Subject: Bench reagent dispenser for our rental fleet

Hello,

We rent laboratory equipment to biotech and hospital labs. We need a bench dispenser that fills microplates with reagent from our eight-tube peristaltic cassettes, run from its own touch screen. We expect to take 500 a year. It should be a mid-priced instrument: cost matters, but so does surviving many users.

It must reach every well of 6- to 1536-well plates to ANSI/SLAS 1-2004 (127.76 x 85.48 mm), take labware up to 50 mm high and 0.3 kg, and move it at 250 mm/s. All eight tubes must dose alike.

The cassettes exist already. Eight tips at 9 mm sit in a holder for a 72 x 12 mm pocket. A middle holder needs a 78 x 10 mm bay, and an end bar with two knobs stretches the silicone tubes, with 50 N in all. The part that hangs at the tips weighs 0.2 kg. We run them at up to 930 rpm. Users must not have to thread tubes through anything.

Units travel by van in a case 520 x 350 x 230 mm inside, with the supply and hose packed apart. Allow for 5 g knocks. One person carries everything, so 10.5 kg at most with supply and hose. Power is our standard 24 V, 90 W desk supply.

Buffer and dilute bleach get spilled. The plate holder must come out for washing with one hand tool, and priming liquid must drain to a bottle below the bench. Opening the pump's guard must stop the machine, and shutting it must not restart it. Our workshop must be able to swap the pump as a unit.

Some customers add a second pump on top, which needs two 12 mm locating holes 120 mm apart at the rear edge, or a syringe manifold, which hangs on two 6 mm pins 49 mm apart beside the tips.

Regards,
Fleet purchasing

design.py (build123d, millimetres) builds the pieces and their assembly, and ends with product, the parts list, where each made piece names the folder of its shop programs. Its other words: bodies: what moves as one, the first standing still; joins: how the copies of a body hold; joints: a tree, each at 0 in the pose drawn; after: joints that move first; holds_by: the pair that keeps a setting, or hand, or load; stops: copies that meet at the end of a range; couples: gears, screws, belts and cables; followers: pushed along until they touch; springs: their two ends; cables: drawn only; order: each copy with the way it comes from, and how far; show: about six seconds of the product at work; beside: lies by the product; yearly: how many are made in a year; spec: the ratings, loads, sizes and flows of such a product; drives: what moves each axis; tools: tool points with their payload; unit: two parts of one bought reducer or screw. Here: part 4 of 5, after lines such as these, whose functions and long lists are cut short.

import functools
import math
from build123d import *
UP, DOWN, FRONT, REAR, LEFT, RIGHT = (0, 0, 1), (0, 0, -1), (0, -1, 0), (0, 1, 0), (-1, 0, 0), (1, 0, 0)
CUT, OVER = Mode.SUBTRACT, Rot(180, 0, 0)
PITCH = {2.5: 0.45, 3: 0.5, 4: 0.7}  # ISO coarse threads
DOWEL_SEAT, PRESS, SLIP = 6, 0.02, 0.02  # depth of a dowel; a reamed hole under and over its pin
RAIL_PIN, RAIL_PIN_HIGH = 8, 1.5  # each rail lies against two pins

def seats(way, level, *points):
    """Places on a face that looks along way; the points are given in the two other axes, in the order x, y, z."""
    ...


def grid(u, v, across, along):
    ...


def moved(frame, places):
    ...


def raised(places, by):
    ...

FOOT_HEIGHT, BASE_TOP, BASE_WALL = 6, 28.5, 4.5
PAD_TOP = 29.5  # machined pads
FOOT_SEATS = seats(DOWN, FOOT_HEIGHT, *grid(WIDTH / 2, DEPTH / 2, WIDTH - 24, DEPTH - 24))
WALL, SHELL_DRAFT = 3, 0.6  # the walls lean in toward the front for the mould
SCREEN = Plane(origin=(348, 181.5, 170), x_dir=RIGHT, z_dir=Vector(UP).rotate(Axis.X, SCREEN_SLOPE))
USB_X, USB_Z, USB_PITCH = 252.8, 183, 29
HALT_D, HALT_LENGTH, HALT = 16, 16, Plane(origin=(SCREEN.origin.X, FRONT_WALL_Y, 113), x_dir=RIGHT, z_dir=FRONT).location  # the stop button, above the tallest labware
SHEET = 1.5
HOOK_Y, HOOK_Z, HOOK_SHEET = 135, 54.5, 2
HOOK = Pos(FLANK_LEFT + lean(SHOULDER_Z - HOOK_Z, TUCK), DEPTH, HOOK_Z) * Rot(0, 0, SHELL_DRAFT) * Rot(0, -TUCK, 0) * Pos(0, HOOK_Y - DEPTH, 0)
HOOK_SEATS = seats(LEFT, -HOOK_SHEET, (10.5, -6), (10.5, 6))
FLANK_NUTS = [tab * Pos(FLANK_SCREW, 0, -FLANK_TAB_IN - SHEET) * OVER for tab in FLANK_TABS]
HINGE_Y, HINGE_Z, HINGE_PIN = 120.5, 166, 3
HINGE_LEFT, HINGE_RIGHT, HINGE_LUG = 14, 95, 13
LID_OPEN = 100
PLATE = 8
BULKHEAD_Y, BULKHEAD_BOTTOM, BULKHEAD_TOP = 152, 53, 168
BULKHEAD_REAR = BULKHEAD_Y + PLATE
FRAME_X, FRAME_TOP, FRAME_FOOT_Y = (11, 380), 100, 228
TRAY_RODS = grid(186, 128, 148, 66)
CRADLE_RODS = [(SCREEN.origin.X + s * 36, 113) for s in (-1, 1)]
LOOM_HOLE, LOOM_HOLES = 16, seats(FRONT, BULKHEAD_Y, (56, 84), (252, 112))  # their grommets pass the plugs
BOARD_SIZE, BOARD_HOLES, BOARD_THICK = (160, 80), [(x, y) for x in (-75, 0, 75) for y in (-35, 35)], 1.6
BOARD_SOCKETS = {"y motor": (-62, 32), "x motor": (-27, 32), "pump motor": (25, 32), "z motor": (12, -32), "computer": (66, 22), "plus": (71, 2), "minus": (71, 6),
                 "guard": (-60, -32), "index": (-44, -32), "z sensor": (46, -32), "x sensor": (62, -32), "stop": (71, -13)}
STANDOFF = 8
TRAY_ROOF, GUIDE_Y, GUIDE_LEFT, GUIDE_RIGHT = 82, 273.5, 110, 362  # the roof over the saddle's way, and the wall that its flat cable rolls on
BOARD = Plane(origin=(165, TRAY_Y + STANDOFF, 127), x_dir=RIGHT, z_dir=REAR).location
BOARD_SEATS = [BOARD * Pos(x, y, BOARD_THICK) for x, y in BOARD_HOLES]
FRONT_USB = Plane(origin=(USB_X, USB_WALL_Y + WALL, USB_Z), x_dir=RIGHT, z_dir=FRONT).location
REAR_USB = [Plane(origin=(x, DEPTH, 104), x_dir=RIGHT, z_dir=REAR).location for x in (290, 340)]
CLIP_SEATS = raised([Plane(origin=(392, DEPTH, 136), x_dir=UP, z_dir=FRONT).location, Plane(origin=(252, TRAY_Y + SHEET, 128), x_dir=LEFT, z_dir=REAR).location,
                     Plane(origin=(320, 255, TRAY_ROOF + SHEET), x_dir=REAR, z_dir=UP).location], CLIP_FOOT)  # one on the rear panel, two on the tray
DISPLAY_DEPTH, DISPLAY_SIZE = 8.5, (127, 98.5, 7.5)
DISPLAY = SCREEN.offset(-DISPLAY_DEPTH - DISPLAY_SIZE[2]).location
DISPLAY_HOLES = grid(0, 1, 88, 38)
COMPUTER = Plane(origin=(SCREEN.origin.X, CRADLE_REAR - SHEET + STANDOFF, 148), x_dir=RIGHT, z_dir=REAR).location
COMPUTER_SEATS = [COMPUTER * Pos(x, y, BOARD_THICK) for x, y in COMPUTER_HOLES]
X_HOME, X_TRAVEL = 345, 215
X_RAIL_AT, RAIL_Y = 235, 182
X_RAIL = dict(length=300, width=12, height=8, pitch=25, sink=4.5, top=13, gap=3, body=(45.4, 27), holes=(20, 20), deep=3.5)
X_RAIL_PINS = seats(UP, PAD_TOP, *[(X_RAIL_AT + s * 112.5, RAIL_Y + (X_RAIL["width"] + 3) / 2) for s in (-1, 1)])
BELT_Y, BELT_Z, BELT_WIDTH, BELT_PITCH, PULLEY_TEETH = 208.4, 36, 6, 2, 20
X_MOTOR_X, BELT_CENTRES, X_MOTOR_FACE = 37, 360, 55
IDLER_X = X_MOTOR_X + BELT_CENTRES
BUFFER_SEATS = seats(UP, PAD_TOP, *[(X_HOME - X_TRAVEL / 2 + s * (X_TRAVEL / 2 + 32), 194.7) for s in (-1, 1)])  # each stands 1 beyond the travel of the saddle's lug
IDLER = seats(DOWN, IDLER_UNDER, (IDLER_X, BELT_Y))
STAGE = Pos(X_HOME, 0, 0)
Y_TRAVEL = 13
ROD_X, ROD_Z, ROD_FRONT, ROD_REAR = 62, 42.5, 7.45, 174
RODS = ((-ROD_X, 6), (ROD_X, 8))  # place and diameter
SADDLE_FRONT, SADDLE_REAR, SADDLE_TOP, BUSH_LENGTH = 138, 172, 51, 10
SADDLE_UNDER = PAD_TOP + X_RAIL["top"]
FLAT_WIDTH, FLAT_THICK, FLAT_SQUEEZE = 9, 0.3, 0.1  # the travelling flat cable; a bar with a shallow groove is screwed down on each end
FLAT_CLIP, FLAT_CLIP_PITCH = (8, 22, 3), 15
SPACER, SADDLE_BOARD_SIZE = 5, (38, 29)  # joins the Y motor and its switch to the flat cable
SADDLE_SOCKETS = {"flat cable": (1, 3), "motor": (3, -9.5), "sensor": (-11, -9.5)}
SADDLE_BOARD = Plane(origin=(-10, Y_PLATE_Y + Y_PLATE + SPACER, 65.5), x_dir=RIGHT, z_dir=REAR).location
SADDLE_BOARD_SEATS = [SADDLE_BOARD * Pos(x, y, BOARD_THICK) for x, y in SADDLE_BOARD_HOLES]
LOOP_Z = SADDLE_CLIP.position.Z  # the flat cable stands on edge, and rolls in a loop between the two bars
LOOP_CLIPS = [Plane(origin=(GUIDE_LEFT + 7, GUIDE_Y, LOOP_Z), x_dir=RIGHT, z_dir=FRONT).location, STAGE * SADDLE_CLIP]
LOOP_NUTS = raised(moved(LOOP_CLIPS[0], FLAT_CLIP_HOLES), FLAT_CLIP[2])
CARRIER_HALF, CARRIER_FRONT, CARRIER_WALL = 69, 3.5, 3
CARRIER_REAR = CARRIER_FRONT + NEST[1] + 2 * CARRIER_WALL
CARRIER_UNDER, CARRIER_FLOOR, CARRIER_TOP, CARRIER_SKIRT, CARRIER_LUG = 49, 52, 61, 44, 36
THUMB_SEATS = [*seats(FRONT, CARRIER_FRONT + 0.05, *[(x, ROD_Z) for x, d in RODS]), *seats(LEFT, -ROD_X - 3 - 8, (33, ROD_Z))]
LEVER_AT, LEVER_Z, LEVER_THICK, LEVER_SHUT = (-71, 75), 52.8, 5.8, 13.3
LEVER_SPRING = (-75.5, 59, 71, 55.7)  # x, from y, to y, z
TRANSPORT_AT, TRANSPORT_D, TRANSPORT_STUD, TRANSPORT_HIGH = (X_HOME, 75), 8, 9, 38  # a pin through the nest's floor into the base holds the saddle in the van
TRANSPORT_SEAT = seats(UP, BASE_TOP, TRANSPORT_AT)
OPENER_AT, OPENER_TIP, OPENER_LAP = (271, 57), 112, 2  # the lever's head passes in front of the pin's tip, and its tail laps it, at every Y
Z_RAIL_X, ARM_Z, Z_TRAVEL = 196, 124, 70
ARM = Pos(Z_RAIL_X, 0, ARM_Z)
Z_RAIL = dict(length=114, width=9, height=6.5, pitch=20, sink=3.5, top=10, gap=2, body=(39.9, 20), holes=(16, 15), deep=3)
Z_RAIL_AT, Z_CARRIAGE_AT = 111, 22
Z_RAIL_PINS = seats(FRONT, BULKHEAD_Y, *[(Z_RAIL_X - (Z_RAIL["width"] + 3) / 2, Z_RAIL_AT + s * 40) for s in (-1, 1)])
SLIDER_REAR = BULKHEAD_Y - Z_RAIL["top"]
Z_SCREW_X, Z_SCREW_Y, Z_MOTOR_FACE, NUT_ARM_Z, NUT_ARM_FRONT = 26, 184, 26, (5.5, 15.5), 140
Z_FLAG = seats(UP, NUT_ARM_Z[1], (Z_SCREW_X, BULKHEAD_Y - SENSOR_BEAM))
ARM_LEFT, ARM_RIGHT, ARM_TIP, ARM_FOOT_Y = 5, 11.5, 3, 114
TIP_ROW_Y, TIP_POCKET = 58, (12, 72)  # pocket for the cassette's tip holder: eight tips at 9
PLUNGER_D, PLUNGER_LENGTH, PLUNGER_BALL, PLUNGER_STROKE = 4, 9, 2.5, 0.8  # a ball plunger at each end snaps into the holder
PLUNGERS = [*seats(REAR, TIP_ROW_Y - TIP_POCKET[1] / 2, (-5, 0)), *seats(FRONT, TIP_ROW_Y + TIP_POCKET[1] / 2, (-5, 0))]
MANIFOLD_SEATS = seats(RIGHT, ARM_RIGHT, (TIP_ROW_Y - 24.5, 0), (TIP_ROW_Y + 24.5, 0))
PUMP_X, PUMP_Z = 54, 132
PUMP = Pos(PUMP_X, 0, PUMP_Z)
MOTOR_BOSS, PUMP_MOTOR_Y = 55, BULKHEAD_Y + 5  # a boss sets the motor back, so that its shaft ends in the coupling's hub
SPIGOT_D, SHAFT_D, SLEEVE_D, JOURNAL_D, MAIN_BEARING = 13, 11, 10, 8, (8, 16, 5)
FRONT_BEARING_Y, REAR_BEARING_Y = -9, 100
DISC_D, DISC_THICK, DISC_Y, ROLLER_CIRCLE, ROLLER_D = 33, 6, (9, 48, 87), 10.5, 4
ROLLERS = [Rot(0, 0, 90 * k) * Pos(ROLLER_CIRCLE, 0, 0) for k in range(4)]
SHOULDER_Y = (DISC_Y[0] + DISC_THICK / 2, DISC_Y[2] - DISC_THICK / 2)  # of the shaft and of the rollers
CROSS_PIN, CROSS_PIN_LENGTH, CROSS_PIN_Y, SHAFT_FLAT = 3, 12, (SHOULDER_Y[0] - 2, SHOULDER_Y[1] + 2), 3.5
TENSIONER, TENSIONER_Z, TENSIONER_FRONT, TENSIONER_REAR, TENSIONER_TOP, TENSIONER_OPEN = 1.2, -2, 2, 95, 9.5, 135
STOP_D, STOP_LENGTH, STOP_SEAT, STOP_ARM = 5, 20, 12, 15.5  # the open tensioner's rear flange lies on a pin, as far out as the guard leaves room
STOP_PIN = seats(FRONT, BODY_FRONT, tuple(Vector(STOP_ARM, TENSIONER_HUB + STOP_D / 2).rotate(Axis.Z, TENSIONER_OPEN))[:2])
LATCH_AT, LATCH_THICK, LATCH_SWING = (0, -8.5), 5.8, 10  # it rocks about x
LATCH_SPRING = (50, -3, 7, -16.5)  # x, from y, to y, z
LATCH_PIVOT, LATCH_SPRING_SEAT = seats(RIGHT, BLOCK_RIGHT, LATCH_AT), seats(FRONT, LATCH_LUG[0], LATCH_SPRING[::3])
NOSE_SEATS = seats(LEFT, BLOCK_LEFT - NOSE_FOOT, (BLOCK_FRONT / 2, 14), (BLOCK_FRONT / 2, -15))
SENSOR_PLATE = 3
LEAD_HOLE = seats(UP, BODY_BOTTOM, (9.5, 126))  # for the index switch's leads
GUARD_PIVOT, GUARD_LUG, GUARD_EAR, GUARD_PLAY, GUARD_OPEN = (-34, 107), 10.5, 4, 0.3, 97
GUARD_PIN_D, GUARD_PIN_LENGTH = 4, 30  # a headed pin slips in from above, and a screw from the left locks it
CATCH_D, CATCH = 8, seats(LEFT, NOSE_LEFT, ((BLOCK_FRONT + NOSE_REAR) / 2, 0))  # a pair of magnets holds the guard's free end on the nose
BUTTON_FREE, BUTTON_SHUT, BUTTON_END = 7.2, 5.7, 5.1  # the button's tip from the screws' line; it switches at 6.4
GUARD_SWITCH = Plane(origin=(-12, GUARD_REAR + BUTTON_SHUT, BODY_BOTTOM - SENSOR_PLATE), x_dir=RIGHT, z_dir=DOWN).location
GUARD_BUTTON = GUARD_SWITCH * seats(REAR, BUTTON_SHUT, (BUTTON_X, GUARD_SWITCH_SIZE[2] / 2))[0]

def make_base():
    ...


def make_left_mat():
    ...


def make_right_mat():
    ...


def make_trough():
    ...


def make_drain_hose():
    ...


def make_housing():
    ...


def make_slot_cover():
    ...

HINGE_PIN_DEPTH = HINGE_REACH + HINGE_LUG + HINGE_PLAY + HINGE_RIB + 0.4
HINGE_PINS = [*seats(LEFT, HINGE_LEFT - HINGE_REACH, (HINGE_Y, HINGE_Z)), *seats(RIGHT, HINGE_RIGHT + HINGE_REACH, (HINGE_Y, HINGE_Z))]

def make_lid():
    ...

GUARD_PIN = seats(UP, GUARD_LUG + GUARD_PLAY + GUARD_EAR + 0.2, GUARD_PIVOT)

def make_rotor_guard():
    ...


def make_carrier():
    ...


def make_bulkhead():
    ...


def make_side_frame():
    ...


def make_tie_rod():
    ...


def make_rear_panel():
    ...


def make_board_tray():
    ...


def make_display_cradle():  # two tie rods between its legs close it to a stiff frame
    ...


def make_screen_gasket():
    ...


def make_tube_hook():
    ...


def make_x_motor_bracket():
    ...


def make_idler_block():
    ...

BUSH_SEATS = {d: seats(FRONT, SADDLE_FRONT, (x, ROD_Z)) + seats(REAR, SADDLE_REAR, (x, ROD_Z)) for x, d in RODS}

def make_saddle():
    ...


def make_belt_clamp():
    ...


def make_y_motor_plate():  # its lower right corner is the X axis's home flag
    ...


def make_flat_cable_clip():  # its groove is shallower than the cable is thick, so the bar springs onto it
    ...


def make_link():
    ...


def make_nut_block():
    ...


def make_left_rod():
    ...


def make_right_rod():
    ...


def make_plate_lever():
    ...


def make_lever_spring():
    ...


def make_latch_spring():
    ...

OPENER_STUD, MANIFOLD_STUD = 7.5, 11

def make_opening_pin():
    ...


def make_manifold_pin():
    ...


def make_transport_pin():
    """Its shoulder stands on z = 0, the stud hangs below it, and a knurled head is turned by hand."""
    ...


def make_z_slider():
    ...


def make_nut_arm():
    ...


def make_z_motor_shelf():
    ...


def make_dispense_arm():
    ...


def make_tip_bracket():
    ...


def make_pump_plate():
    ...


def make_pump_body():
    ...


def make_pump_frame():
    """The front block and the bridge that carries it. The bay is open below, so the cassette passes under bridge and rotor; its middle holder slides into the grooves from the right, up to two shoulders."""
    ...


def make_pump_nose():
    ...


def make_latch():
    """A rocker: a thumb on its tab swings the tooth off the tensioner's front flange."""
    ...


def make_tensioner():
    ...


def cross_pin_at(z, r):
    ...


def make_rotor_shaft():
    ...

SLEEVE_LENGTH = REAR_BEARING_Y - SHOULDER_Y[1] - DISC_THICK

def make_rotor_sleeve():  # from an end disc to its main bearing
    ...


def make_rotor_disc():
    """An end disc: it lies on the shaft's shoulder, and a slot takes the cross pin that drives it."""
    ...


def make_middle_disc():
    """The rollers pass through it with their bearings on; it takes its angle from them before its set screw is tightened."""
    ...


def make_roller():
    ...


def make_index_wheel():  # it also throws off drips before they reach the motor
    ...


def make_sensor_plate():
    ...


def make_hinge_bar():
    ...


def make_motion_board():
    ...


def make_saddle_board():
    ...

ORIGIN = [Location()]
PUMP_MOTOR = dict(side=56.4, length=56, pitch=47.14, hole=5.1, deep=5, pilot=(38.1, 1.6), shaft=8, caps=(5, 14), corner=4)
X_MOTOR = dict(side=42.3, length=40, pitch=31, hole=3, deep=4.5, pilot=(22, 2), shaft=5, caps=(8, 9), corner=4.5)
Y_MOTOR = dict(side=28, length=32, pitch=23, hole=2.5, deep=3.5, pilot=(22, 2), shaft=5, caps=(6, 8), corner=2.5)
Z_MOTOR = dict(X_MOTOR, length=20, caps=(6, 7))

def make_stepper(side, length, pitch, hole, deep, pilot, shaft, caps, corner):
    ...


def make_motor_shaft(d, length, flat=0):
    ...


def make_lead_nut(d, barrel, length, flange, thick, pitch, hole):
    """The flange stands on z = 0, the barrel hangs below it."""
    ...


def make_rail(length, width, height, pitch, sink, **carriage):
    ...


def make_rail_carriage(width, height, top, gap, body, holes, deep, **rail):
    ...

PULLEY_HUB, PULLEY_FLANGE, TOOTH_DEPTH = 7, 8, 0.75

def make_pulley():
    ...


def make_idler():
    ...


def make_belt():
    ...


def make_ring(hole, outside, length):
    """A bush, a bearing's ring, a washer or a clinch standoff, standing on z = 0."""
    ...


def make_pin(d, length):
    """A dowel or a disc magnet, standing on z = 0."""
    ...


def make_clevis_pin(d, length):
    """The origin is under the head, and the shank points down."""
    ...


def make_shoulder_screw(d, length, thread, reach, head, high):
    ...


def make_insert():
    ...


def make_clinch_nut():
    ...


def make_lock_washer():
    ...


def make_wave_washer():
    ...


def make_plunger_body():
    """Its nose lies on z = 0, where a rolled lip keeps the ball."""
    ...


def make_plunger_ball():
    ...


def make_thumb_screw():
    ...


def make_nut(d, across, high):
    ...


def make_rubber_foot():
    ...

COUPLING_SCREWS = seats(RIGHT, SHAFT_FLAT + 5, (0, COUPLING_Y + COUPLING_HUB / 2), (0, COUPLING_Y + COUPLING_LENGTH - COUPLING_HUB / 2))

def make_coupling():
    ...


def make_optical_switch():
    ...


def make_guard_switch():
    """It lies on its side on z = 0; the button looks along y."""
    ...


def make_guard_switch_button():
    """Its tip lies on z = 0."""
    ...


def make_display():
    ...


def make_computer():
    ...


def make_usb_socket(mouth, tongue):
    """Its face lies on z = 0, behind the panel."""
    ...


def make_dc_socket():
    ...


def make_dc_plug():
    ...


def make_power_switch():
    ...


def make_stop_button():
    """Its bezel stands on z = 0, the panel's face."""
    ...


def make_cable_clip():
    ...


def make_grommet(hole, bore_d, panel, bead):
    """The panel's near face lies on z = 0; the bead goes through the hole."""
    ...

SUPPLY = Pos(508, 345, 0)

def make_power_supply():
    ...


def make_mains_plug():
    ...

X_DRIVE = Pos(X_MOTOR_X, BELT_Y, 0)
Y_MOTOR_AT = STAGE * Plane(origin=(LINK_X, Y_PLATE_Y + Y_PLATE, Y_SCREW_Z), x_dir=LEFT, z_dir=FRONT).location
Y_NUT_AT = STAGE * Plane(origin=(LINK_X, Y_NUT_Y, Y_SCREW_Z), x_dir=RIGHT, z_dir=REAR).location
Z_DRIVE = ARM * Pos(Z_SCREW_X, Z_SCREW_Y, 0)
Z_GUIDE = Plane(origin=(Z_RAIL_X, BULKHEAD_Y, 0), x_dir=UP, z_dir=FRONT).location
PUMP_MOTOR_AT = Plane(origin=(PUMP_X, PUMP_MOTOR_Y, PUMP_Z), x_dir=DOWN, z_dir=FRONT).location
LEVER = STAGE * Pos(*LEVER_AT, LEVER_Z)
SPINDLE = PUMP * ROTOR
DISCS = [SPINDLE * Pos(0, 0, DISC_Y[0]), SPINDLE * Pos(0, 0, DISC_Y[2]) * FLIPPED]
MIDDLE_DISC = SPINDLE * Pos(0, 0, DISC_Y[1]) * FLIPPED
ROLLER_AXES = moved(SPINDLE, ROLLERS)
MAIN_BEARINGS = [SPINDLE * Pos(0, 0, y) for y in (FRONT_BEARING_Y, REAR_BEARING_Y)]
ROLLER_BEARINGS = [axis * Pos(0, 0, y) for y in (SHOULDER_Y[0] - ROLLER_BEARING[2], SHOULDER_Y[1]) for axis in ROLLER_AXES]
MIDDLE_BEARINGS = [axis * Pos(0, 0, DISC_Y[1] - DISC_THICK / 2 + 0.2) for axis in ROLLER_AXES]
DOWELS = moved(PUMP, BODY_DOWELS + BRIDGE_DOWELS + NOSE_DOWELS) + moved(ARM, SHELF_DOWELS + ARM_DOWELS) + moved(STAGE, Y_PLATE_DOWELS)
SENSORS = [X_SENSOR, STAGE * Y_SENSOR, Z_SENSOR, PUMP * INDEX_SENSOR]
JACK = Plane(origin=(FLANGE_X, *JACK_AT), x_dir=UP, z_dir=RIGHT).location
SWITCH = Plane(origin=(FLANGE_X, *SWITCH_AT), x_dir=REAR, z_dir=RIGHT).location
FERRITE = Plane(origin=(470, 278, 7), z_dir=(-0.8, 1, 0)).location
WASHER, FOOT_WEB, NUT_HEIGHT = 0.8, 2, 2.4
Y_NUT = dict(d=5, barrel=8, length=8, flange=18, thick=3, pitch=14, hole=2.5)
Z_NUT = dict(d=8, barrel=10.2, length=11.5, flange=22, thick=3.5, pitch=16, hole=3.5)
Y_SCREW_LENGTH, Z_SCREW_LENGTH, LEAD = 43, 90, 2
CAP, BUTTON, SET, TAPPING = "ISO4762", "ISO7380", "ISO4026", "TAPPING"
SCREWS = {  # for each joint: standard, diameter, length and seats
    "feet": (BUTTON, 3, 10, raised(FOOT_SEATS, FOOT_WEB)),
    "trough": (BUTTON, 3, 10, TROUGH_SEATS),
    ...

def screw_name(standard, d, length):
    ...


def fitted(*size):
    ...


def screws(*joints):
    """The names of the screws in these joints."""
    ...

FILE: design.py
if __name__ == "__main__":
    side_frame, tie_rod, disc, sleeve, roller, manifold_pin = make_side_frame(), make_tie_rod(), make_rotor_disc(), make_rotor_sleeve(), make_roller(), make_manifold_pin()
    foot, sensor, clip, usb_host = make_rubber_foot(), make_optical_switch(), make_cable_clip(), make_usb_socket((12.6, 5.4), (11, 0.3, 2.1))
    thumb_screw, axle, nut, clinch_nut = make_thumb_screw(), make_shoulder_screw(4, 6, 3, 7, 7, 3), make_nut(3, 5.5, NUT_HEIGHT), make_clinch_nut()
    standoff, spacer, washer, lock_washer = make_ring(3, 4.2, STANDOFF), make_ring(3.2, 6, SPACER), make_ring(4.3, 9, WASHER), make_lock_washer()
    catch_magnet, plunger_body, plunger_ball = make_pin(CATCH_D, 2), make_plunger_body(), make_plunger_ball()
    small_bush, large_bush = [make_ring(d, d + 2, BUSH_LENGTH) for x, d in RODS]
    main_inner, main_outer = make_ring(8, 10.6, 5), make_ring(10.7, 16, 5)
    roller_inner, roller_outer = make_ring(3, 4.3, 3), make_ring(4.4, 7, 3)
    middle_inner, middle_outer = make_ring(4, 5, 2.5), make_ring(5.1, 7, 2.5)
    flat_clip, grommet = make_flat_cable_clip(), make_grommet(LOOM_HOLE, LOOM_HOLE - 4, PLATE, 1.2)
    dowel, rail_pin, cross_pin, hinge_pin = make_pin(3, 10), make_pin(3, RAIL_PIN), make_pin(CROSS_PIN, CROSS_PIN_LENGTH), make_pin(HINGE_PIN, 24)
    assembly = Compound(children=[
        Location() * make_base(),  # Base-1
        Pos(0, 0, BASE_TOP) * make_left_mat(),  # Left mat-1
        Pos(0, 0, BASE_TOP) * make_right_mat(),  # Right mat-1
        Location() * make_trough(),  # Trough-1
        Location() * make_drain_hose(),  # Drain hose-1
        *[seat * foot for seat in FOOT_SEATS + BUFFER_SEATS],  # Rubber foot
        Location() * make_housing(),  # Housing-1
        Location() * make_slot_cover(),  # Slot cover-1
        Location() * make_lid(),  # Lid-1
        Location() * make_hinge_bar(),  # Hinge bar-1
        *[seat * hinge_pin for seat in raised(HINGE_PINS, -HINGE_PIN_DEPTH)],  # Hinge pin
        HOOK * make_tube_hook(),  # Tube hook-1
        *[seat * nut for seat in raised(moved(HOOK, HOOK_SEATS), -HOOK_SHEET - WALL - NUT_HEIGHT) + CLIP_SEATS + LOOP_NUTS],  # Nut M3
        Location() * make_bulkhead(),  # Bulkhead-1
        *[Pos(x, 0, 0) * side_frame for x in FRAME_X],  # Side frame
        *[seat * tie_rod for seat in seats(REAR, BULKHEAD_REAR, *TRAY_RODS) + seats(REAR, BULKHEAD_REAR + SHEET, *CRADLE_RODS)],  # Tie rod
        Location() * make_board_tray(),  # Board tray-1
        Location() * make_rear_panel(),  # Rear panel-1
        *[seat * clinch_nut for seat in FLANK_NUTS],  # Clinch nut
        Location() * make_display_cradle(),  # Display cradle-1
        Pos(X_RAIL_AT, RAIL_Y, PAD_TOP) * make_rail(**X_RAIL),  # X rail-1
        *[seat * rail_pin for seat in raised(X_RAIL_PINS + Z_RAIL_PINS, RAIL_PIN_HIGH - RAIL_PIN)],  # Rail pin
        Pos(X_HOME, RAIL_Y, PAD_TOP) * make_rail_carriage(**X_RAIL),  # X carriage-1
        X_DRIVE * Pos(0, 0, PAD_TOP) * make_x_motor_bracket(),  # X motor bracket-1
        X_DRIVE * Pos(0, 0, X_MOTOR_FACE) * OVER * make_stepper(**X_MOTOR),  # X motor-1
        X_DRIVE * Pos(0, 0, X_MOTOR_FACE) * OVER * make_motor_shaft(5, 24, 15),  # X motor shaft-1
        X_DRIVE * Pos(0, 0, BELT_Z) * OVER * make_pulley(),  # Belt pulley-1
        X_DRIVE * Pos(0, 0, BELT_Z) * make_belt(),  # Belt-1
        Pos(IDLER_X, BELT_Y, BELT_Z) * make_idler(),  # Idler pulley-1
        Location() * make_idler_block(),  # Idler block-1
        IDLER[0] * Pos(0, 0, WASHER) * make_shoulder_screw(5, 10, 4, 7, 9, 2),  # Idler axle-1
        *[seat * washer for seat in IDLER + raised(MAIN_BEARINGS[:1], -WASHER)],  # Washer M4
        STAGE * make_saddle(),  # Saddle-1
        *[STAGE * seat * small_bush for seat in raised(BUSH_SEATS[6], -BUSH_LENGTH)],  # Small bush
        *[STAGE * seat * large_bush for seat in raised(BUSH_SEATS[8], -BUSH_LENGTH)],  # Large bush
        STAGE * make_belt_clamp(),  # Belt clamp-1
        STAGE * make_y_motor_plate(),  # Y motor plate-1
        STAGE * SADDLE_BOARD * make_saddle_board(),  # Saddle board-1
        *[STAGE * seat * spacer for seat in raised(SADDLE_BOARD_SEATS, -BOARD_THICK - SPACER)],  # Spacer
        Y_MOTOR_AT * make_stepper(**Y_MOTOR),  # Y motor-1
        Y_MOTOR_AT * make_motor_shaft(Y_NUT["d"], Y_SCREW_LENGTH),  # Y lead screw-1
        Y_NUT_AT * make_lead_nut(**Y_NUT),  # Y lead nut-1
        STAGE * make_nut_block(),  # Nut block-1
        STAGE * make_link(),  # Link-1
        STAGE * make_carrier(),  # Carrier-1
        STAGE * seats(REAR, ROD_FRONT, (-ROD_X, ROD_Z))[0] * make_left_rod(),  # Left rod-1
        STAGE * seats(REAR, ROD_FRONT, (ROD_X, ROD_Z))[0] * make_right_rod(),  # Right rod-1
        STAGE * THUMB_SEATS[2] * Pos(0, 0, -3.7) * make_insert(),  # Insert-1
        *[STAGE * seat * thumb_screw for seat in THUMB_SEATS],  # Thumb screw
        LEVER * make_plate_lever(),  # Plate lever-1
        *[place * axle for place in (LEVER, PUMP * LATCH_PIVOT[0])],  # Lever axle
        STAGE * seats(REAR, LEVER_SPRING[1], LEVER_SPRING[::3])[0] * make_lever_spring(),  # Lever spring-1
        seats(FRONT, BULKHEAD_Y, OPENER_AT)[0] * make_opening_pin(),  # Opening pin-1
        Z_GUIDE * Pos(Z_RAIL_AT, 0, 0) * make_rail(**Z_RAIL),  # Z rail-1
        Z_GUIDE * Pos(ARM_Z + Z_CARRIAGE_AT, 0, 0) * make_rail_carriage(**Z_RAIL),  # Z carriage-1
        ARM * make_z_motor_shelf(),  # Z motor shelf-1
        Z_DRIVE * Pos(0, 0, Z_MOTOR_FACE) * OVER * make_stepper(**Z_MOTOR),  # Z motor-1
        Z_DRIVE * Pos(0, 0, Z_MOTOR_FACE) * OVER * make_motor_shaft(Z_NUT["d"], Z_SCREW_LENGTH),  # Z lead screw-1
        Z_DRIVE * Pos(0, 0, NUT_ARM_Z[0]) * OVER * make_lead_nut(**Z_NUT),  # Z lead nut-1
        ARM * make_nut_arm(),  # Nut arm-1
        ARM * Z_FLAG[0] * Pos(0, 0, -10) * make_pin(3, 30),  # Z flag pin-1
        ARM * make_z_slider(),  # Z slider-1
        ARM * make_dispense_arm(),  # Dispense arm-1
        ARM * make_tip_bracket(),  # Tip bracket-1
        *[ARM * seat * plunger_body for seat in PLUNGERS],  # Plunger body
        *[ARM * seat * plunger_ball for seat in PLUNGERS],  # Plunger ball
        *[ARM * seat * manifold_pin for seat in MANIFOLD_SEATS],  # Manifold pin
        PUMP * make_pump_plate(),  # Pump plate-1
        PUMP * make_pump_body(),  # Pump body-1
        PUMP * make_pump_frame(),  # Pump frame-1
        PUMP * make_pump_nose(),  # Pump nose-1
        *[PUMP * seat * lock_washer for seat in NOSE_SEATS],  # Lock washer
        *[seat * dowel for seat in raised(DOWELS, -DOWEL_SEAT)],  # Dowel
        PUMP_MOTOR_AT * make_stepper(**PUMP_MOTOR),  # Pump motor-1
        PUMP_MOTOR_AT * make_motor_shaft(JOURNAL_D, 21, 15),  # Pump motor shaft-1
        SPINDLE * make_coupling(),  # Coupling-1
        SPINDLE * make_rotor_shaft(),  # Rotor shaft-1
        SPINDLE * make_index_wheel(),  # Index wheel-1
        *[place * disc for place in DISCS],  # Rotor disc
        MIDDLE_DISC * make_middle_disc(),  # Middle disc-1
        *[SPINDLE * Pos(0, 0, y - SLEEVE_LENGTH) * sleeve for y in (SHOULDER_Y[0] - DISC_THICK, REAR_BEARING_Y)],  # Rotor sleeve
        *[SPINDLE * cross_pin_at(y, -CROSS_PIN_LENGTH / 2)[0] * cross_pin for y in CROSS_PIN_Y],  # Cross pin
        MAIN_BEARINGS[0] * Pos(0, 0, MAIN_BEARING[2]) * make_wave_washer(),  # Wave washer-1
        *[axis * roller for axis in raised(ROLLER_AXES, DISC_Y[1])],  # Roller
        *[place * main_inner for place in MAIN_BEARINGS],  # Main bearing inner ring
        *[place * main_outer for place in MAIN_BEARINGS],  # Main bearing outer ring
        *[place * roller_inner for place in ROLLER_BEARINGS],  # End bearing inner ring
        *[place * roller_outer for place in ROLLER_BEARINGS],  # End bearing outer ring
        *[place * middle_inner for place in MIDDLE_BEARINGS],  # Middle bearing inner ring
        *[place * middle_outer for place in MIDDLE_BEARINGS],  # Middle bearing outer ring
        PUMP * make_tensioner(),  # Tensioner-1
        PUMP * STOP_PIN[0] * Pos(0, 0, -STOP_SEAT) * make_pin(STOP_D, STOP_LENGTH),  # Stop pin-1
        PUMP * make_latch(),  # Latch-1
        PUMP * seats(REAR, LATCH_SPRING[1], LATCH_SPRING[::3])[0] * make_latch_spring(),  # Latch spring-1
        PUMP * make_rotor_guard(),  # Rotor guard-1
        PUMP * GUARD_PIN[0] * make_clevis_pin(GUARD_PIN_D, GUARD_PIN_LENGTH),  # Guard pin-1
        *[PUMP * seat * catch_magnet for seat in raised(CATCH, -2) + CATCH],  # Catch magnet
        PUMP * make_sensor_plate(),  # Sensor plate-1
        PUMP * GUARD_SWITCH * make_guard_switch(),  # Guard switch-1
        PUMP * GUARD_BUTTON * make_guard_switch_button(),  # Guard switch button-1
        *[place * sensor for place in SENSORS],  # Optical switch
        BOARD * make_motion_board(),  # Motion board-1
        COMPUTER * make_computer(),  # Computer-1
        *[seat * standoff for seat in raised(BOARD_SEATS + COMPUTER_SEATS, -BOARD_THICK - STANDOFF)],  # Standoff
        DISPLAY * make_display(),  # Touch screen-1
        DISPLAY * Pos(0, 0, DISPLAY_SIZE[2]) * make_screen_gasket(),  # Screen gasket-1
        *[place * usb_host for place in (FRONT_USB, REAR_USB[0])],  # USB host socket
        REAR_USB[1] * make_usb_socket((8.6, 7.8), (5.4, -1.6, 1.6)),  # USB device socket-1
        *[seat * clip for seat in CLIP_SEATS],  # Cable clip
        *[place * flat_clip for place in LOOP_CLIPS],  # Flat cable clip
        *[seat * grommet for seat in LOOM_HOLES],  # Large grommet
        PUMP * LEAD_HOLE[0] * make_grommet(6, 4, SENSOR_PLATE, 2),  # Small grommet-1
        JACK * make_dc_socket(),  # DC socket-1
        JACK * Pos(0, 0, -SHEET - 4) * make_nut(12, 14, 4),  # DC socket nut-1
        SWITCH * make_power_switch(),  # Power switch-1
        HALT * make_stop_button(),  # Stop button-1
        HALT * Pos(0, 0, -WALL - 3) * make_nut(HALT_D, 20, 3),  # Stop button nut-1
        JACK * make_dc_plug(),  # DC plug-1
        FERRITE * make_ring(4.2, 14, 26),  # Ferrite sleeve-1
        SUPPLY * make_power_supply(),  # Power supply-1
        SUPPLY * make_mains_plug(),  # Mains plug-1
        seats(DOWN, TRANSPORT_HIGH, (490, 120))[0] * make_transport_pin(),  # Transport pin-1
        *fitted(CAP, 2.5, 6),  # Cap screw M2.5x6
        *fitted(CAP, 2.5, 12),  # Cap screw M2.5x12
        *fitted(CAP, 3, 6),  # Cap screw M3x6
        *fitted(CAP, 3, 8),  # Cap screw M3x8
        *fitted(CAP, 3, 10),  # Cap screw M3x10
        *fitted(CAP, 3, 14),  # Cap screw M3x14
        *fitted(CAP, 3, 35),  # Cap screw M3x35
        *fitted(CAP, 4, 8),  # Cap screw M4x8
        *fitted(CAP, 4, 12),  # Cap screw M4x12
        *fitted(CAP, 4, 16),  # Cap screw M4x16
        *fitted(CAP, 4, 20),  # Cap screw M4x20
        *fitted(CAP, 4, 25),  # Cap screw M4x25
        *fitted(CAP, 4, 35),  # Cap screw M4x35
        *fitted(BUTTON, 3, 5),  # Button screw M3x5
        *fitted(BUTTON, 3, 6),  # Button screw M3x6
        *fitted(BUTTON, 3, 8),  # Button screw M3x8
        *fitted(BUTTON, 3, 10),  # Button screw M3x10
        *fitted(BUTTON, 4, 8),  # Button screw M4x8
        *fitted(BUTTON, 4, 12),  # Button screw M4x12
        *fitted(SET, 3, 4),  # Set screw M3x4
        *fitted(SET, 3, 5),  # Set screw M3x5
        *fitted(SET, 3, 6),  # Set screw M3x6
        *fitted(SET, 4, 5),  # Set screw M4x5
        *fitted(TAPPING, 4.2, 19),  # Tapping screw 4.2x19
        *fitted(TAPPING, 4.2, 32),  # Tapping screw 4.2x32
    ])


# The product


def point(place, *offset):
    return [round(v, 2) for v in (place * Pos(*offset)).position]


def copies(name, *numbers):
    return [f"{name}-{k}" for k in numbers]


def one(*names):
    return [f"{name}-1" for name in names]


def bearing(kind, *numbers):
    return [f"{kind} bearing {ring} ring-{k}" for k in numbers for ring in ("inner", "outer")]


def thread(d, places, depth, male=False, pitch=None):
    return [{"male": male, "d": d, "pitch": pitch or PITCH[d], "from": point(place, 0, 0, 0), "to": point(place, 0, 0, -depth)} for place in places]


def made(folder, material, finish, **more):
    return {"folder": folder, "material": material, "finish": finish, **more}


def bought(name, material, finish, grams, **more):
    return {"bought": name, "material": material, "finish": finish, "grams": grams, **more}


def motor(name, grams, pitch, hole, deep, **sizes):
    return bought(name, "laminated steel", "black paint", grams, threads=thread(hole, seats(UP, 0, *grid(0, 0, pitch, pitch)), deep) if hole in PITCH else [])


def carriage(name, grams, top, holes, deep, **sizes):
    return bought(name, "bearing steel", "ground steel", grams, threads=thread(3, seats(UP, top, *grid(0, 0, *holes)), deep))


def put(names, way=None, travel=None, **more):
    return {"put": [names] if isinstance(names, str) else names, **({"from": list(way), "travel": travel} if way else {}), **more}


def drive_in(joint, which=slice(None), **more):
    """The step that drives a joint's screws."""
    standard, d, length, places = SCREWS[joint]
    return put(screws(joint)[which], [round(v, 4) for v in places[which][0].z_axis.direction], length + 1, **more)


def group(name, *steps):
    return {"group": name, "steps": list(steps)}


ALU, SHEET_ALU, STAINLESS, COVER = "aluminium 6061-T6", "aluminium 5052-H32", "stainless steel 304", "PC-ABS"
A2, BRIGHT_SCREWS = {"material": "stainless steel A2", "finish": "stainless steel"}, ((CAP, 4, 16), (CAP, 3, 35), (SET, 3, 6))
SILVER, BLACK, BLACK_PLASTIC = "#b4b6b8 paint", "black anodised", "#161618 plastic"
X_RAIL_NAME, Z_RAIL_NAME = "profile rail and carriage miniature 12, long, 300 long, 3.72 kN", "profile rail and carriage miniature 9, long, 114 long, 2.55 kN"
X_MOTOR_NAME, PUMP_MOTOR_NAME = "stepper motor with socket, NEMA 17, 40 long, D shaft 5, 0.42 N m, 1.2 A", "stepper motor with socket, NEMA 23, 56 long, D shaft 8, 1.2 N m, 2 A"
Y_MOTOR_NAME, Z_MOTOR_NAME = "lead screw stepper motor 11 x 32, Tr5 x 2, 43 long, 0.06 N m", "lead screw stepper motor 17 x 20, Tr8 x 2, 90 long, 0.14 N m"
JACK_NAME, SUPPLY_NAME = "DC power jack 5.5 x 2.5 with M12 bush and nut, 24 V 5 A", "desk power supply 100-240 V to 24 V 3.75 A 90 W, with lead, ferrite and plug"
HALT_NAME = "panel push button M16, red, raised, momentary, normally closed, IP67, 24 V 0.1 A, with nut and leads"
PLUNGER_NAME = "ball plunger M4 x 9, slot, stainless steel, 4 to 9 N"
GUARD_SWITCH_NAME = "sealed microswitch IP67 18.5 x 7.5 x 5.5, long-stroke plunger, normally open, gold contacts, 24 V 0.1 A, 0.8 N, with leads"
PUMP_BEARINGS = {"Main": ("S688-2RS, 8 x 16 x 5", 1.3, 2.6), "End": ("S683-2RS, 3 x 7 x 3", 0.15, 0.3), "Middle": ("SMR74-2RS, 4 x 7 x 2.5", 0.1, 0.25)}  # size, and the grams of the inner ring and of the rest
USB_THREADS = thread(3, seats(UP, 0, (-USB_PITCH / 2, 0), (USB_PITCH / 2, 0)), 6)
EVERY_ROLLER = range(1, len(ROLLERS) + 1)
CROSS_PIN_WAY = [round(v, 4) for v in (SPINDLE * cross_pin_at(0, 0)[0]).z_axis.direction]
SCREEN_UP = [round(v, 4) for v in SCREEN.z_dir]
LEVER_TAIL = point(LEVER, LEVER_SPRING[0] - LEVER_AT[0], LEVER_SPRING[2] - LEVER_AT[1], LEVER_SPRING[3] - LEVER_Z)


def socket(name, high=7):
    """Where a lead leaves its plug on the motion board."""
    return ["chassis", point(BOARD, *BOARD_SOCKETS[name], BOARD_THICK + high), REAR]


def saddle_socket(name, high=7, way=FRONT):
    return ["saddle", point(STAGE * SADDLE_BOARD, *SADDLE_SOCKETS[name], BOARD_THICK + high), way]


def loop(over=FLAT_THICK / 2):
    """The flat cable's way down to the bar on the tray, along its wall and ledge, round the rolling bend and under the bar on the saddle."""
    fixed, moving = LOOP_CLIPS
    wall, board, x = GUIDE_Y - over, moving.position.Y + over, BOARD.position.X + BOARD_SOCKETS["y motor"][0]
    turn = moving.position.X + 7
    return [*[["chassis", (x, wall, z), DOWN] for z in (TRAY_ROOF, LOOP_Z + 7)], *[["chassis", point(fixed, along, 0, over), RIGHT] for along in (-7, 7)],
            ["saddle", (turn, wall, LOOP_Z), RIGHT], ["saddle", (turn + (wall - board) / 2, (wall + board) / 2, LOOP_Z), FRONT], ["saddle", (turn, board, LOOP_Z), LEFT],
            ["saddle", point(moving, -FLAT_CLIP[0] / 2, 0, over), LEFT]]


def cable(d, finish, *points):
    return {"d": d, "finish": finish, "through": [p if isinstance(p[0], str) else ["chassis", *(p if isinstance(p[0], tuple) else [p])] for p in points]}


product = {
    "name": "Microplate reagent dispenser",
    "yearly": 500,
    "pieces": {
        "Base": made("base", "aluminium A356", SILVER, threads=thread(4, TRANSPORT_SEAT, 9.5)),
        "Left mat": made("left_mat", "PET", BLACK_PLASTIC),
        "Right mat": made("right_mat", "PET", BLACK_PLASTIC),
        "Trough": made("trough", "PP", BLACK_PLASTIC),
        "Housing": made("housing", COVER, SILVER),
        "Slot cover": made("slot_cover", COVER, SILVER),
        "Lid": made("lid", COVER, SILVER, inside=BLACK_PLASTIC),
        "Hinge bar": made("hinge_bar", ALU, BLACK),
        "Tube hook": made("tube_hook", STAINLESS, "stainless steel"),
        "Bulkhead": made("bulkhead", ALU, "aluminium"),
        "Side frame": made("side_frame", ALU, "aluminium"),
        "Tie rod": made("tie_rod", ALU, "aluminium"),
        "Rear panel": made("rear_panel", "steel DC01", SILVER),
        "Display cradle": made("display_cradle", SHEET_ALU, "aluminium"),
        "Screen gasket": made("screen_gasket", "foam", "black rubber"),
        "X motor bracket": made("x_motor_bracket", STAINLESS, "stainless steel"),
        "Saddle": made("saddle", ALU, BLACK),
        "Belt clamp": made("belt_clamp", ALU, "aluminium"),
        "Y motor plate": made("y_motor_plate", STAINLESS, "stainless steel"),
        "Nut block": made("nut_block", ALU, BLACK),
        "Link": made("link", STAINLESS, "blackened steel"),
        "Carrier": made("carrier", "PBT-GF30", BLACK_PLASTIC),
        "Left rod": made("left_rod", "stainless steel 420", "ground steel"),
        "Right rod": made("right_rod", "stainless steel 420", "ground steel"),
        "Plate lever": made("plate_lever", "acetal (POM)", BLACK_PLASTIC),
        "Lever spring": made("lever_spring", STAINLESS, "stainless steel"),
        "Opening pin": made("opening_pin", STAINLESS, "stainless steel", threads=thread(4, raised(ORIGIN, -1.5), OPENER_STUD - 1.5, male=True)),
        "Z motor shelf": made("z_motor_shelf", ALU, BLACK),
        "Nut arm": made("nut_arm", ALU, BLACK),
        "Z slider": made("z_slider", ALU, "aluminium"),
        "Dispense arm": made("dispense_arm", ALU, BLACK),
        "Tip bracket": made("tip_bracket", ALU, BLACK, threads=thread(4, raised(MANIFOLD_SEATS, ARM_LEFT - ARM_RIGHT), ARM_LEFT)),
        "Manifold pin": made("manifold_pin", STAINLESS, "stainless steel", threads=thread(4, raised(ORIGIN, -1.5), MANIFOLD_STUD - 1.5, male=True)),
        "Transport pin": made("transport_pin", STAINLESS, "stainless steel", threads=thread(4, raised(ORIGIN, -1.5), TRANSPORT_STUD - 1.5, male=True)),
        "Pump plate": made("pump_plate", ALU, BLACK),
        "Pump body": made("pump_body", ALU, BLACK),
        "Pump frame": made("pump_frame", ALU, BLACK),
        "Pump nose": made("pump_nose", ALU, BLACK),
        "Rotor shaft": made("rotor_shaft", STAINLESS, "blackened steel"),
        "Index wheel": made("index_wheel", ALU, BLACK),
        "Rotor disc": made("rotor_disc", ALU, BLACK),
        "Roller": made("roller", "stainless steel 420", "ground steel"),
        "Tensioner": made("tensioner", STAINLESS, "stainless steel"),
        "Latch": made("latch", ALU, BLACK),
        "Latch spring": made("latch_spring", STAINLESS, "stainless steel"),
        "Rotor guard": made("rotor_guard", COVER, BLACK_PLASTIC),
        "Sensor plate": made("sensor_plate", STAINLESS, "stainless steel"),
        "Motion board": made("motion_board", "FR4", "green"),
        "Saddle board": made("saddle_board", "FR4", "green"),
        "Board tray": made("board_tray", SHEET_ALU, "aluminium"),
        "Idler block": made("idler_block", ALU, "aluminium"),
        "Middle disc": made("middle_disc", ALU, BLACK),
        "Rotor sleeve": made("rotor_sleeve", STAINLESS, "stainless steel"),
        "Flat cable clip": made("flat_cable_clip", "acetal (POM)", BLACK_PLASTIC),
        "Drain hose": bought("silicone hose 10 x 16, 0.9 m", "silicone", "#e4dfc0 plastic", 125, flexible=True),
        "Rubber foot": bought("screw-on rubber bumper 12 x 6 with steel insert, for M3", "rubber", "black rubber", 0.9),
        "X rail": bought(X_RAIL_NAME, "bearing steel", "ground steel", 195),
        "X carriage": carriage(X_RAIL_NAME, 54, **X_RAIL),
        "X motor": motor(X_MOTOR_NAME, 276, **X_MOTOR),
        "X motor shaft": bought(X_MOTOR_NAME, "stainless steel 303", "ground steel", 5),
        "Belt pulley": bought("GT2 pulley with hub, 20 teeth, for 6 mm belt, bore 5, tapped M3", "aluminium 6061", "aluminium", 6, threads=thread(3, seats(RIGHT, PULLEY_FLANGE, (0, -8)), 5.5)),
        "Idler pulley": bought("toothed idler pulley GT2, 20 teeth, 6 mm belt, with two ball bearings, bore 5", "aluminium 6061", "aluminium", 4),
        "Belt": bought("timing belt round-tooth 2 mm, 6 wide, endless, 760 long, 380 teeth", "rubber", "black rubber", 5.5, flexible=True),
        "Idler axle": bought("low-head shoulder screw 5 x 10, M4, head 9 x 2", "alloy steel 12.9", "blackened steel", 3, threads=thread(4, ORIGIN, 7, male=True)),
        "Small bush": bought("wrapped composite bush 6 x 8 x 10", "mild steel strip with sintered bronze and PTFE lining", "tin-plated steel", 1.7),
        "Large bush": bought("wrapped composite bush 8 x 10 x 10", "mild steel strip with sintered bronze and PTFE lining", "tin-plated steel", 2.1),
        "Y motor": motor(Y_MOTOR_NAME, 105, **Y_MOTOR),
        "Y lead screw": bought(Y_MOTOR_NAME, STAINLESS, "rolled steel", 8, threads=thread(5, raised(ORIGIN, Y_SCREW_LENGTH), Y_SCREW_LENGTH - 3, male=True, pitch=LEAD)),
        "Y lead nut": bought(Y_MOTOR_NAME, "brass", "brass", 5, threads=thread(5, raised(ORIGIN, 3), 11, pitch=LEAD) + thread(2.5, seats(UP, 3, (-7, 0), (7, 0)), 3)),
        "Thumb screw": bought("knurled thumb screw M3 x 8, flat head 10.5 x 3.8", STAINLESS, "stainless steel", 2.9, threads=thread(3, ORIGIN, 8, male=True)),
        "Lever axle": bought("shoulder screw 4 x 6, M3, stainless", STAINLESS, "stainless steel", 1.7, threads=thread(3, ORIGIN, 7, male=True)),
        "Z rail": bought(Z_RAIL_NAME, "bearing steel", "ground steel", 43),
        "Z carriage": carriage(Z_RAIL_NAME, 26, **Z_RAIL),
        "Z motor": motor(Z_MOTOR_NAME, 130, **Z_MOTOR),
        "Z lead screw": bought(Z_MOTOR_NAME, STAINLESS, "rolled steel", 35, threads=thread(8, raised(ORIGIN, Z_SCREW_LENGTH), Z_SCREW_LENGTH - 3, male=True, pitch=LEAD)),
        "Z lead nut": bought(Z_MOTOR_NAME, "brass", "brass", 9, threads=thread(8, raised(ORIGIN, 3.5), 15, pitch=LEAD)),
        "Pump motor": motor(PUMP_MOTOR_NAME, 678, **PUMP_MOTOR),
        "Pump motor shaft": bought(PUMP_MOTOR_NAME, "stainless steel 303", "ground steel", 12),
        "Coupling": bought("beam coupling 19 x 23, bores 8 and 8, 1.5 N m", "aluminium 7075", "aluminium", 13, threads=thread(4, raised(COUPLING_SCREWS, 1), 5.5)),
        **{f"{kind} bearing {ring} ring": bought(f"stainless ball bearing {size}, with two rubber lip seals", "hardened stainless steel 440C", "ground steel", grams)
           for kind, (size, *weights) in PUMP_BEARINGS.items() for ring, grams in zip(("inner", "outer"), weights)},
        "Wave washer": bought("stainless wave spring washer for bearing 625, 15.6 x 12.8 x 0.2, 20 N", "stainless spring steel 301", "stainless steel", 0.098, flexible=True),
        "Lock washer": bought("spring lock washer M4, DIN 127 B, 4.1 x 7.6 x 0.9, stainless", "stainless spring steel 301", "stainless steel", 0.186),
        "Plunger body": bought(PLUNGER_NAME, "stainless steel 303", "stainless steel", 0.67, threads=thread(PLUNGER_D, ORIGIN, PLUNGER_LENGTH, male=True)),
        "Plunger ball": bought(PLUNGER_NAME, "hardened stainless steel 440C", "stainless steel", 0.064),
        "Spacer": bought("aluminium round spacer M3 x 5, plain, outside 6", "aluminium", "plain aluminium", 0.27),
        "Optical switch": bought("slotted optical switch 5 V, slot 5, two ears, with leads", "PC", BLACK_PLASTIC, 2),
        "Guard switch": bought(GUARD_SWITCH_NAME, "PBT", BLACK_PLASTIC, 2),
        "Guard switch button": bought(GUARD_SWITCH_NAME, "acetal (POM)", "white plastic", 0.02),
        "Computer": bought("single-board computer 90 x 44, 5 V 2 W, with LCD, serial and USB ports", "FR4", "green plastic", 35),
        "Touch screen": bought("5.7 inch TFT touch screen, 640 x 480, 5 V 2 W", "glass", "#bcd8e4 plastic", 150, threads=thread(3, seats(DOWN, 0, *DISPLAY_HOLES), 4)),
        "USB host socket": bought("USB A panel socket, two M3 at 29, with lead", "PVC", "nickel", 12, threads=USB_THREADS),
        "USB device socket": bought("USB B panel socket, two M3 at 29, with lead", "PVC", "nickel", 12, threads=USB_THREADS),
        "Cable clip": bought("nylon P-clip 8 mm, 10 wide, M3, black", "PA6", BLACK_PLASTIC, 0.8),
        "Large grommet": bought("rubber grommet for a 16 mm hole, 16 x 12, 8 mm panel", "rubber", "black rubber", 1.8, flexible=True),
        "Small grommet": bought("split rubber grommet for a 6 mm hole, 6 x 4, 3 mm panel", "rubber", "black rubber", 0.4, flexible=True),
        "DC socket": bought(JACK_NAME, "PA6", BLACK_PLASTIC, 2.6, threads=thread(12, ORIGIN, 14, male=True, pitch=1)),
        "DC socket nut": bought(JACK_NAME, "brass", "nickel", 2, threads=thread(12, raised(ORIGIN, 4), 4, pitch=1)),
        "Power switch": bought("snap-in rocker switch 21 x 15, single pole, 6 A", "PA6", BLACK_PLASTIC, 3.7),
        "Stop button": bought(HALT_NAME, "PA6", "red plastic", 10, threads=thread(HALT_D, ORIGIN, HALT_LENGTH, male=True, pitch=1)),
        "Stop button nut": bought(HALT_NAME, "brass", "nickel", 3, threads=thread(HALT_D, raised(ORIGIN, 3), 3, pitch=1)),
        "Power supply": bought(SUPPLY_NAME, "PC", BLACK_PLASTIC, 420),

        "DC plug": bought("DC plug 5.5 x 2.5, moulded on the supply's lead", "PVC", BLACK_PLASTIC, 6),
        "Ferrite sleeve": bought("ferrite sleeve 14 x 26, moulded on the supply's lead", "ferrite", BLACK_PLASTIC, 14),
        "Mains plug": bought("IEC 60320 C13 plug with moulded strain relief, on its mains lead, 250 V 10 A", "PVC", BLACK_PLASTIC, 25),
        "Hinge pin": {"bought": "ISO2338 3x24"},
        "Z flag pin": {"bought": "ISO2338 3x30"},
        "Dowel": {"bought": "ISO2338 3x10", **A2},
        "Rail pin": {"bought": "ISO2338 3x8"},
        "Cross pin": {"bought": "ISO2338 3x12", **A2},
        "Stop pin": bought("hardened dowel pin 5 m6 x 20, stainless, ISO 8734", "hardened stainless steel 420", "ground steel", 3),
        "Guard pin": bought("clevis pin ISO2341 A 4 h11 x 30, stainless", "stainless steel 303", "stainless steel", 3.1),
        "Catch magnet": {"bought": "MAGNET 8x2"},
        "Clinch nut": {"bought": "CLINCH M4"},
        "Insert": {"bought": "INSERT M3x4"},
        "Standoff": {"bought": "STANDOFF M3x8"},
        "Nut M3": {"bought": "ISO4032 M3"},
        "Washer M4": {"bought": "ISO7089 M4", **A2},
        **{screw_name(standard, d, length): {"bought": f"{standard} {'' if standard == TAPPING else 'M'}{d}x{length}", **(A2 if standard == BUTTON or (standard, d, length) in BRIGHT_SCREWS else {})}
           for standard, d, length, places in SCREWS.values()},
    },
    "bodies": {
        "chassis": one("Base"),
        "x pulley": [*one("X motor shaft", "Belt pulley"), *screws("x pulley")],
        "idler": one("Idler pulley"),
        "saddle": [*one("X carriage", "Saddle", "Belt clamp", "Y motor plate", "Y motor", "Saddle board"), *copies("Small bush", 1, 2), *copies("Large bush", 1, 2), *copies("Spacer", 1, 2, 3), *copies("Dowel", 11, 12),
                   "Optical switch-2", "Flat cable clip-2", *screws("saddle", "belt clamp", "y plate", "y motor", "y sensor", "saddle board", "saddle clip")],
        "y screw": one("Y lead screw"),
        "carrier": [*one("Carrier", "Insert", "Left rod", "Right rod", "Link", "Nut block", "Y lead nut", "Lever axle", "Lever spring"), *copies("Thumb screw", 1, 2, 3), *screws("y nut", "nut block", "link")],
        "lever": one("Plate lever"),
        "z screw": one("Z lead screw"),
        "arm": [*one("Z carriage", "Z slider", "Nut arm", "Z lead nut", "Z flag pin", "Dispense arm", "Tip bracket"), *copies("Manifold pin", 1, 2), *copies("Plunger body", 1, 2), *copies("Dowel", 9, 10),
                *screws("z nut", "slider", "nut arm", "arm", "tip bracket")],
        **{f"plunger {k}": [f"Plunger ball-{k}"] for k in (1, 2)},
        "rotor": [*one("Rotor shaft", "Middle disc", "Index wheel", "Coupling", "Pump motor shaft"), *copies("Rotor disc", 1, 2), *copies("Rotor sleeve", 1, 2), *copies("Cross pin", 1, 2), *copies("Main bearing inner ring", 1, 2),
                  "Washer M4-2", *copies("End bearing outer ring", *range(1, 9)), *copies("Middle bearing outer ring", *EVERY_ROLLER), *screws("rotor end", "middle disc", "index wheel", "coupling")],
        **{f"roller {k}": [f"Roller-{k}", f"Middle bearing inner ring-{k}", *copies("End bearing inner ring", k, k + 4)] for k in EVERY_ROLLER},
        "tensioner": one("Tensioner"),
        "latch": one("Latch"),
        "guard": ["Rotor guard-1", "Catch magnet-2"],
        "guard switch": one("Guard switch button"),
        "lid": one("Lid"),
    },
    "joins": [
        *[[mat, "Base-1", "glue"] for mat in one("Left mat", "Right mat")],
        ["Screen gasket-1", "Touch screen-1", "glue"],
        ["Drain hose-1", "Trough-1", "press"],  # over the barb
        *[[bush, "Saddle-1", "press"] for bush in copies("Small bush", 1, 2) + copies("Large bush", 1, 2)],
        ["Insert-1", "Carrier-1", "press"],  # knurled, and melted in
        ["Z flag pin-1", "Nut arm-1", "press"],
        ["Stop pin-1", "Pump body-1", "press"],
        *[[f"Dowel-{2 * k + i}", holder, "press"] for k, holder in enumerate(one("Pump body", "Pump body", "Pump frame", "Bulkhead", "Z slider", "Saddle")) for i in (1, 2)],
        *[[f"Rail pin-{2 * k + i}", holder, "press"] for k, holder in enumerate(one("Base", "Bulkhead")) for i in (1, 2)],
        ["Catch magnet-1", "Pump nose-1", "glue"],
        ["Catch magnet-2", "Rotor guard-1", "glue"],
        ["Main bearing outer ring-2", "Pump body-1", "glue"],  # retaining compound; the front bearing floats on its wave washer
        *[[f"Main bearing inner ring-{k}", "Rotor shaft-1", "press"] for k in (1, 2)],
        *[[f"Cross pin-{k}", "Rotor shaft-1", "press"] for k in (1, 2)],
        *[[f"End bearing inner ring-{k + 4 * end}", f"Roller-{k}", "press"] for k in EVERY_ROLLER for end in (0, 1)],
        *[[f"Middle bearing inner ring-{k}", f"Roller-{k}", "glue"] for k in EVERY_ROLLER],  # retaining compound
        *[[f"Standoff-{k}", "Board tray-1" if k <= 6 else "Display cradle-1", "press"] for k in range(1, 11)],  # clinched: the sheet flows into the standoff's groove
        *[[nut, "Rear panel-1", "press"] for nut in copies("Clinch nut", 1, 2, 3, 4)],
        [*screws("rotor end"), "Rotor shaft-1", "glue"],  # thread locker: the rotor turns both ways
        ["Power switch-1", "Rear panel-1", "snap"],
        *[[grommet, "Bulkhead-1", "snap"] for grommet in copies("Large grommet", 1, 2)],
        ["Small grommet-1", "Sensor plate-1", "snap"],
        ["DC plug-1", "DC socket-1", "press"],  # the socket's contact spring holds it
        ["Mains plug-1", "Power supply-1", "press"],  # its contacts grip the inlet's pins
    ],
    "joints": [
        {"name": "carrier x", "type": "slide", "on": "chassis", "moves": "saddle", "at": [X_HOME, RAIL_Y, SADDLE_UNDER], "axis": RIGHT, "range": [-X_TRAVEL, 0]},
        {"name": "x pulley", "type": "hinge", "on": "chassis", "moves": "x pulley", "at": [X_MOTOR_X, BELT_Y, BELT_Z], "axis": UP},
        {"name": "idler", "type": "hinge", "on": "chassis", "moves": "idler", "at": [IDLER_X, BELT_Y, BELT_Z], "axis": UP},
        {"name": "carrier y", "type": "slide", "on": "saddle", "moves": "carrier", "at": [X_HOME, SADDLE_FRONT, ROD_Z], "axis": REAR, "range": [0, Y_TRAVEL]},
        {"name": "y screw", "type": "hinge", "on": "saddle", "moves": "y screw", "at": point(Y_MOTOR_AT, 0, 0, 0), "axis": REAR},
        {"name": "lever", "type": "hinge", "on": "carrier", "moves": "lever", "at": point(LEVER, 0, 0, 0), "axis": UP, "range": [-LEVER_SHUT, 0]},
        {"name": "arm z", "type": "slide", "on": "chassis", "moves": "arm", "at": [Z_RAIL_X, SLIDER_REAR, ARM_Z + Z_CARRIAGE_AT], "axis": UP, "range": [-Z_TRAVEL, 0]},
        {"name": "z screw", "type": "hinge", "on": "chassis", "moves": "z screw", "at": point(Z_DRIVE, 0, 0, Z_MOTOR_FACE), "axis": UP},
        *[{"name": f"plunger {k}", "type": "slide", "on": "arm", "moves": f"plunger {k}", "at": point(ARM * seat, 0, 0, 0), "axis": way, "range": [0, PLUNGER_STROKE]} for k, seat, way in zip((1, 2), PLUNGERS, (FRONT, REAR))],
        {"name": "rotor", "type": "hinge", "on": "chassis", "moves": "rotor", "at": [PUMP_X, DISC_Y[1], PUMP_Z], "axis": REAR},
        *[{"name": f"roller {k}", "type": "hinge", "on": "rotor", "moves": f"roller {k}", "at": point(ROLLER_AXES[k - 1], 0, 0, DISC_Y[1]), "axis": REAR} for k in EVERY_ROLLER],
        {"name": "lid", "type": "hinge", "on": "chassis", "moves": "lid", "at": [(HINGE_LEFT + HINGE_RIGHT) / 2, HINGE_Y, HINGE_Z], "axis": LEFT, "range": [0, LID_OPEN], "holds_by": "hand"},
        {"name": "guard", "type": "hinge", "on": "chassis", "moves": "guard", "at": point(PUMP, *GUARD_PIVOT, 0), "axis": DOWN, "range": [0, GUARD_OPEN], "after": {"lid": LID_OPEN}, "holds_by": copies("Catch magnet", 1, 2)},
        {"name": "guard switch", "type": "slide", "on": "chassis", "moves": "guard switch", "at": point(PUMP * GUARD_BUTTON, 0, 0, 0), "axis": FRONT, "range": [0, BUTTON_FREE - BUTTON_SHUT]},
        {"name": "latch", "type": "hinge", "on": "chassis", "moves": "latch", "at": point(PUMP * LATCH_PIVOT[0], 0, 0, LATCH_THICK / 2), "axis": RIGHT, "range": [0, LATCH_SWING]},
        {"name": "tensioner", "type": "hinge", "on": "chassis", "moves": "tensioner", "at": [PUMP_X, DISC_Y[1], PUMP_Z], "axis": FRONT, "range": [0, TENSIONER_OPEN],
         "after": {"lid": LID_OPEN, "guard": GUARD_OPEN, "latch": LATCH_SWING}, "holds_by": one("Tensioner", "Latch")},
    ],
    "stops": [
        {"joint": "lid", "at": 0, "between": one("Lid", "Pump frame")},
        {"joint": "lid", "at": LID_OPEN, "between": one("Lid", "Hinge bar")},
        {"joint": "guard", "at": 0, "between": one("Rotor guard", "Pump nose")},
        {"joint": "guard", "at": GUARD_OPEN, "between": one("Rotor guard", "Pump body")},
        {"joint": "lever", "at": -LEVER_SHUT, "between": one("Plate lever", "Carrier")},
        {"joint": "latch", "at": 0, "between": one("Latch", "Pump frame")},
        {"joint": "latch", "at": LATCH_SWING, "between": one("Latch", "Pump frame")},
        {"joint": "tensioner", "at": 0, "between": one("Tensioner", "Pump frame")},
        {"joint": "tensioner", "at": TENSIONER_OPEN, "between": one("Tensioner", "Stop pin")},
    ],
    "couples": [
        {"follows": "x pulley", "drive": "carrier x", "ratio": 360 / (PULLEY_TEETH * BELT_PITCH), "between": one("Belt pulley", "Belt clamp"), "belt": "Belt-1"},
        {"follows": "idler", "drive": "x pulley", "between": one("Idler pulley", "Belt pulley"), "belt": "Belt-1"},
        {"follows": "y screw", "drive": "carrier y", "ratio": -360 / LEAD, "between": one("Y lead screw", "Y lead nut"), "unit": True},
        {"follows": "z screw", "drive": "arm z", "ratio": -360 / LEAD, "between": one("Z lead screw", "Z lead nut"), "unit": True},
    ],
    "followers": [{"joint": "lever", "between": one("Plate lever", "Opening pin"), "toward": -1},
                  {"joint": "guard switch", "between": one("Guard switch button", "Rotor guard"), "toward": 1}],
    "springs": [
        {"copy": "Lever spring-1", "from": ["carrier", point(STAGE, *LEVER_SPRING[:2], LEVER_SPRING[3])], "to": ["lever", LEVER_TAIL]},
        {"copy": "Latch spring-1", "from": ["latch", point(PUMP, *LATCH_SPRING[:2], LATCH_SPRING[3])], "to": ["chassis", point(PUMP, LATCH_SPRING[0], *LATCH_SPRING[2:])]},
    ],
    "drives": [
        {"joint": "carrier x", "by": one("X motor", "X motor shaft"), "rated": 26, "peak": 52, "speed": 250},
        {"joint": "carrier y", "by": one("Y motor", "Y lead screw"), "rated": 30, "peak": 60, "speed": 20},
        {"joint": "arm z", "by": one("Z motor", "Z lead screw"), "rated": 60, "peak": 120, "speed": 25},
        {"joint": "rotor", "by": one("Pump motor", "Pump motor shaft"), "rated": 0.4, "peak": 1.2, "speed": 5580},  # 0.4 N m is left at 930 rpm on 24 V
    ],
    "tools": [  # the microplate, and the tubing cassette that runs from the tensioner round the rotor to the tip bracket, are the user's consumables
        {"on": "Carrier-1", "at": [X_HOME, (CARRIER_FRONT + CARRIER_REAR) / 2, CARRIER_FLOOR], "payload_kg": 0.3},
        {"on": "Tip bracket-1", "at": point(ARM, -TIP_POCKET[0] / 2, TIP_ROW_Y, -11), "payload_kg": 0.2},
    ],
    # Rails: 24 V 3.75 A from the desk supply, through DC socket, rocker switch, 4 A fuse and diode; 5 V 1.5 A from the board's step-down converter.
    # Motors: a chopper each on 24 V, by a four-core lead: a TMC2660C for the pump's 2 A; a TMC2226 each for X 1.2 A, Z 1 A and Y 0.67 A. No brakes, encoders or fan.
    # Sensors: the X, Y, Z and index switches on 5 V, to the controller's inputs, by three-core leads.
    # The Y motor and its switch plug into the saddle board; one flat cable of eight 1 A cores, 9 wide, joins that to the motion board.
    # The guard's switch and the stop button are in series: either one, or a break in its two-core lead, sets a latch that takes away the enable of all four drivers. The controller reads the latch and reports the fault.
    # Shutting the guard restarts nothing: only a start command from the screen clears the latch. The rocker switch cuts all drives; the screen has the stop key.
    # Computer: 5 V and a serial line from the board; it feeds the screen by a flat cable, and the three USB sockets by their leads.
    # Only the supply's pair and two USB leads go to the rear panel; their loops let it stand 150 off.
    "cables": [
        cable(3.5, "black rubber", socket("pump motor"), (179, 266, 101), (140, 267, 118), (80, 264, 128), (34, 251, 132), ((9, 225, PUMP_Z), FRONT), *[((x, PUMP_MOTOR_Y + 52.7, PUMP_Z), RIGHT) for x in (24, 28)]),
        cable(3, "black rubber", socket("x motor"), (130, 263.5, 101), (103, 262, 108), (65, 257, 101), (42, 244, 93), ((X_MOTOR_X, 227.5, 91.7), FRONT)),
        cable(3, "black rubber", socket("z motor"), (190, 265.5, 155), (240, 268, 154), (270, 258, 153), (278, 233, 151), (258, 220, 151), (229, 217, 163), ((Z_RAIL_X + Z_SCREW_X, 203, 166.7), FRONT)),
        cable(FLAT_THICK, "white plastic", socket("y motor", 4), (103, 266, 94), *loop(), saddle_socket("flat cable", 1.2, LEFT)),
        cable(2.4, "black rubber", ["saddle", point(Y_MOTOR_AT, 0, -12, -28.7), UP], ["saddle", (307, 261, 75.5)], ["saddle", (326.5, 259, 77)], saddle_socket("motor")),
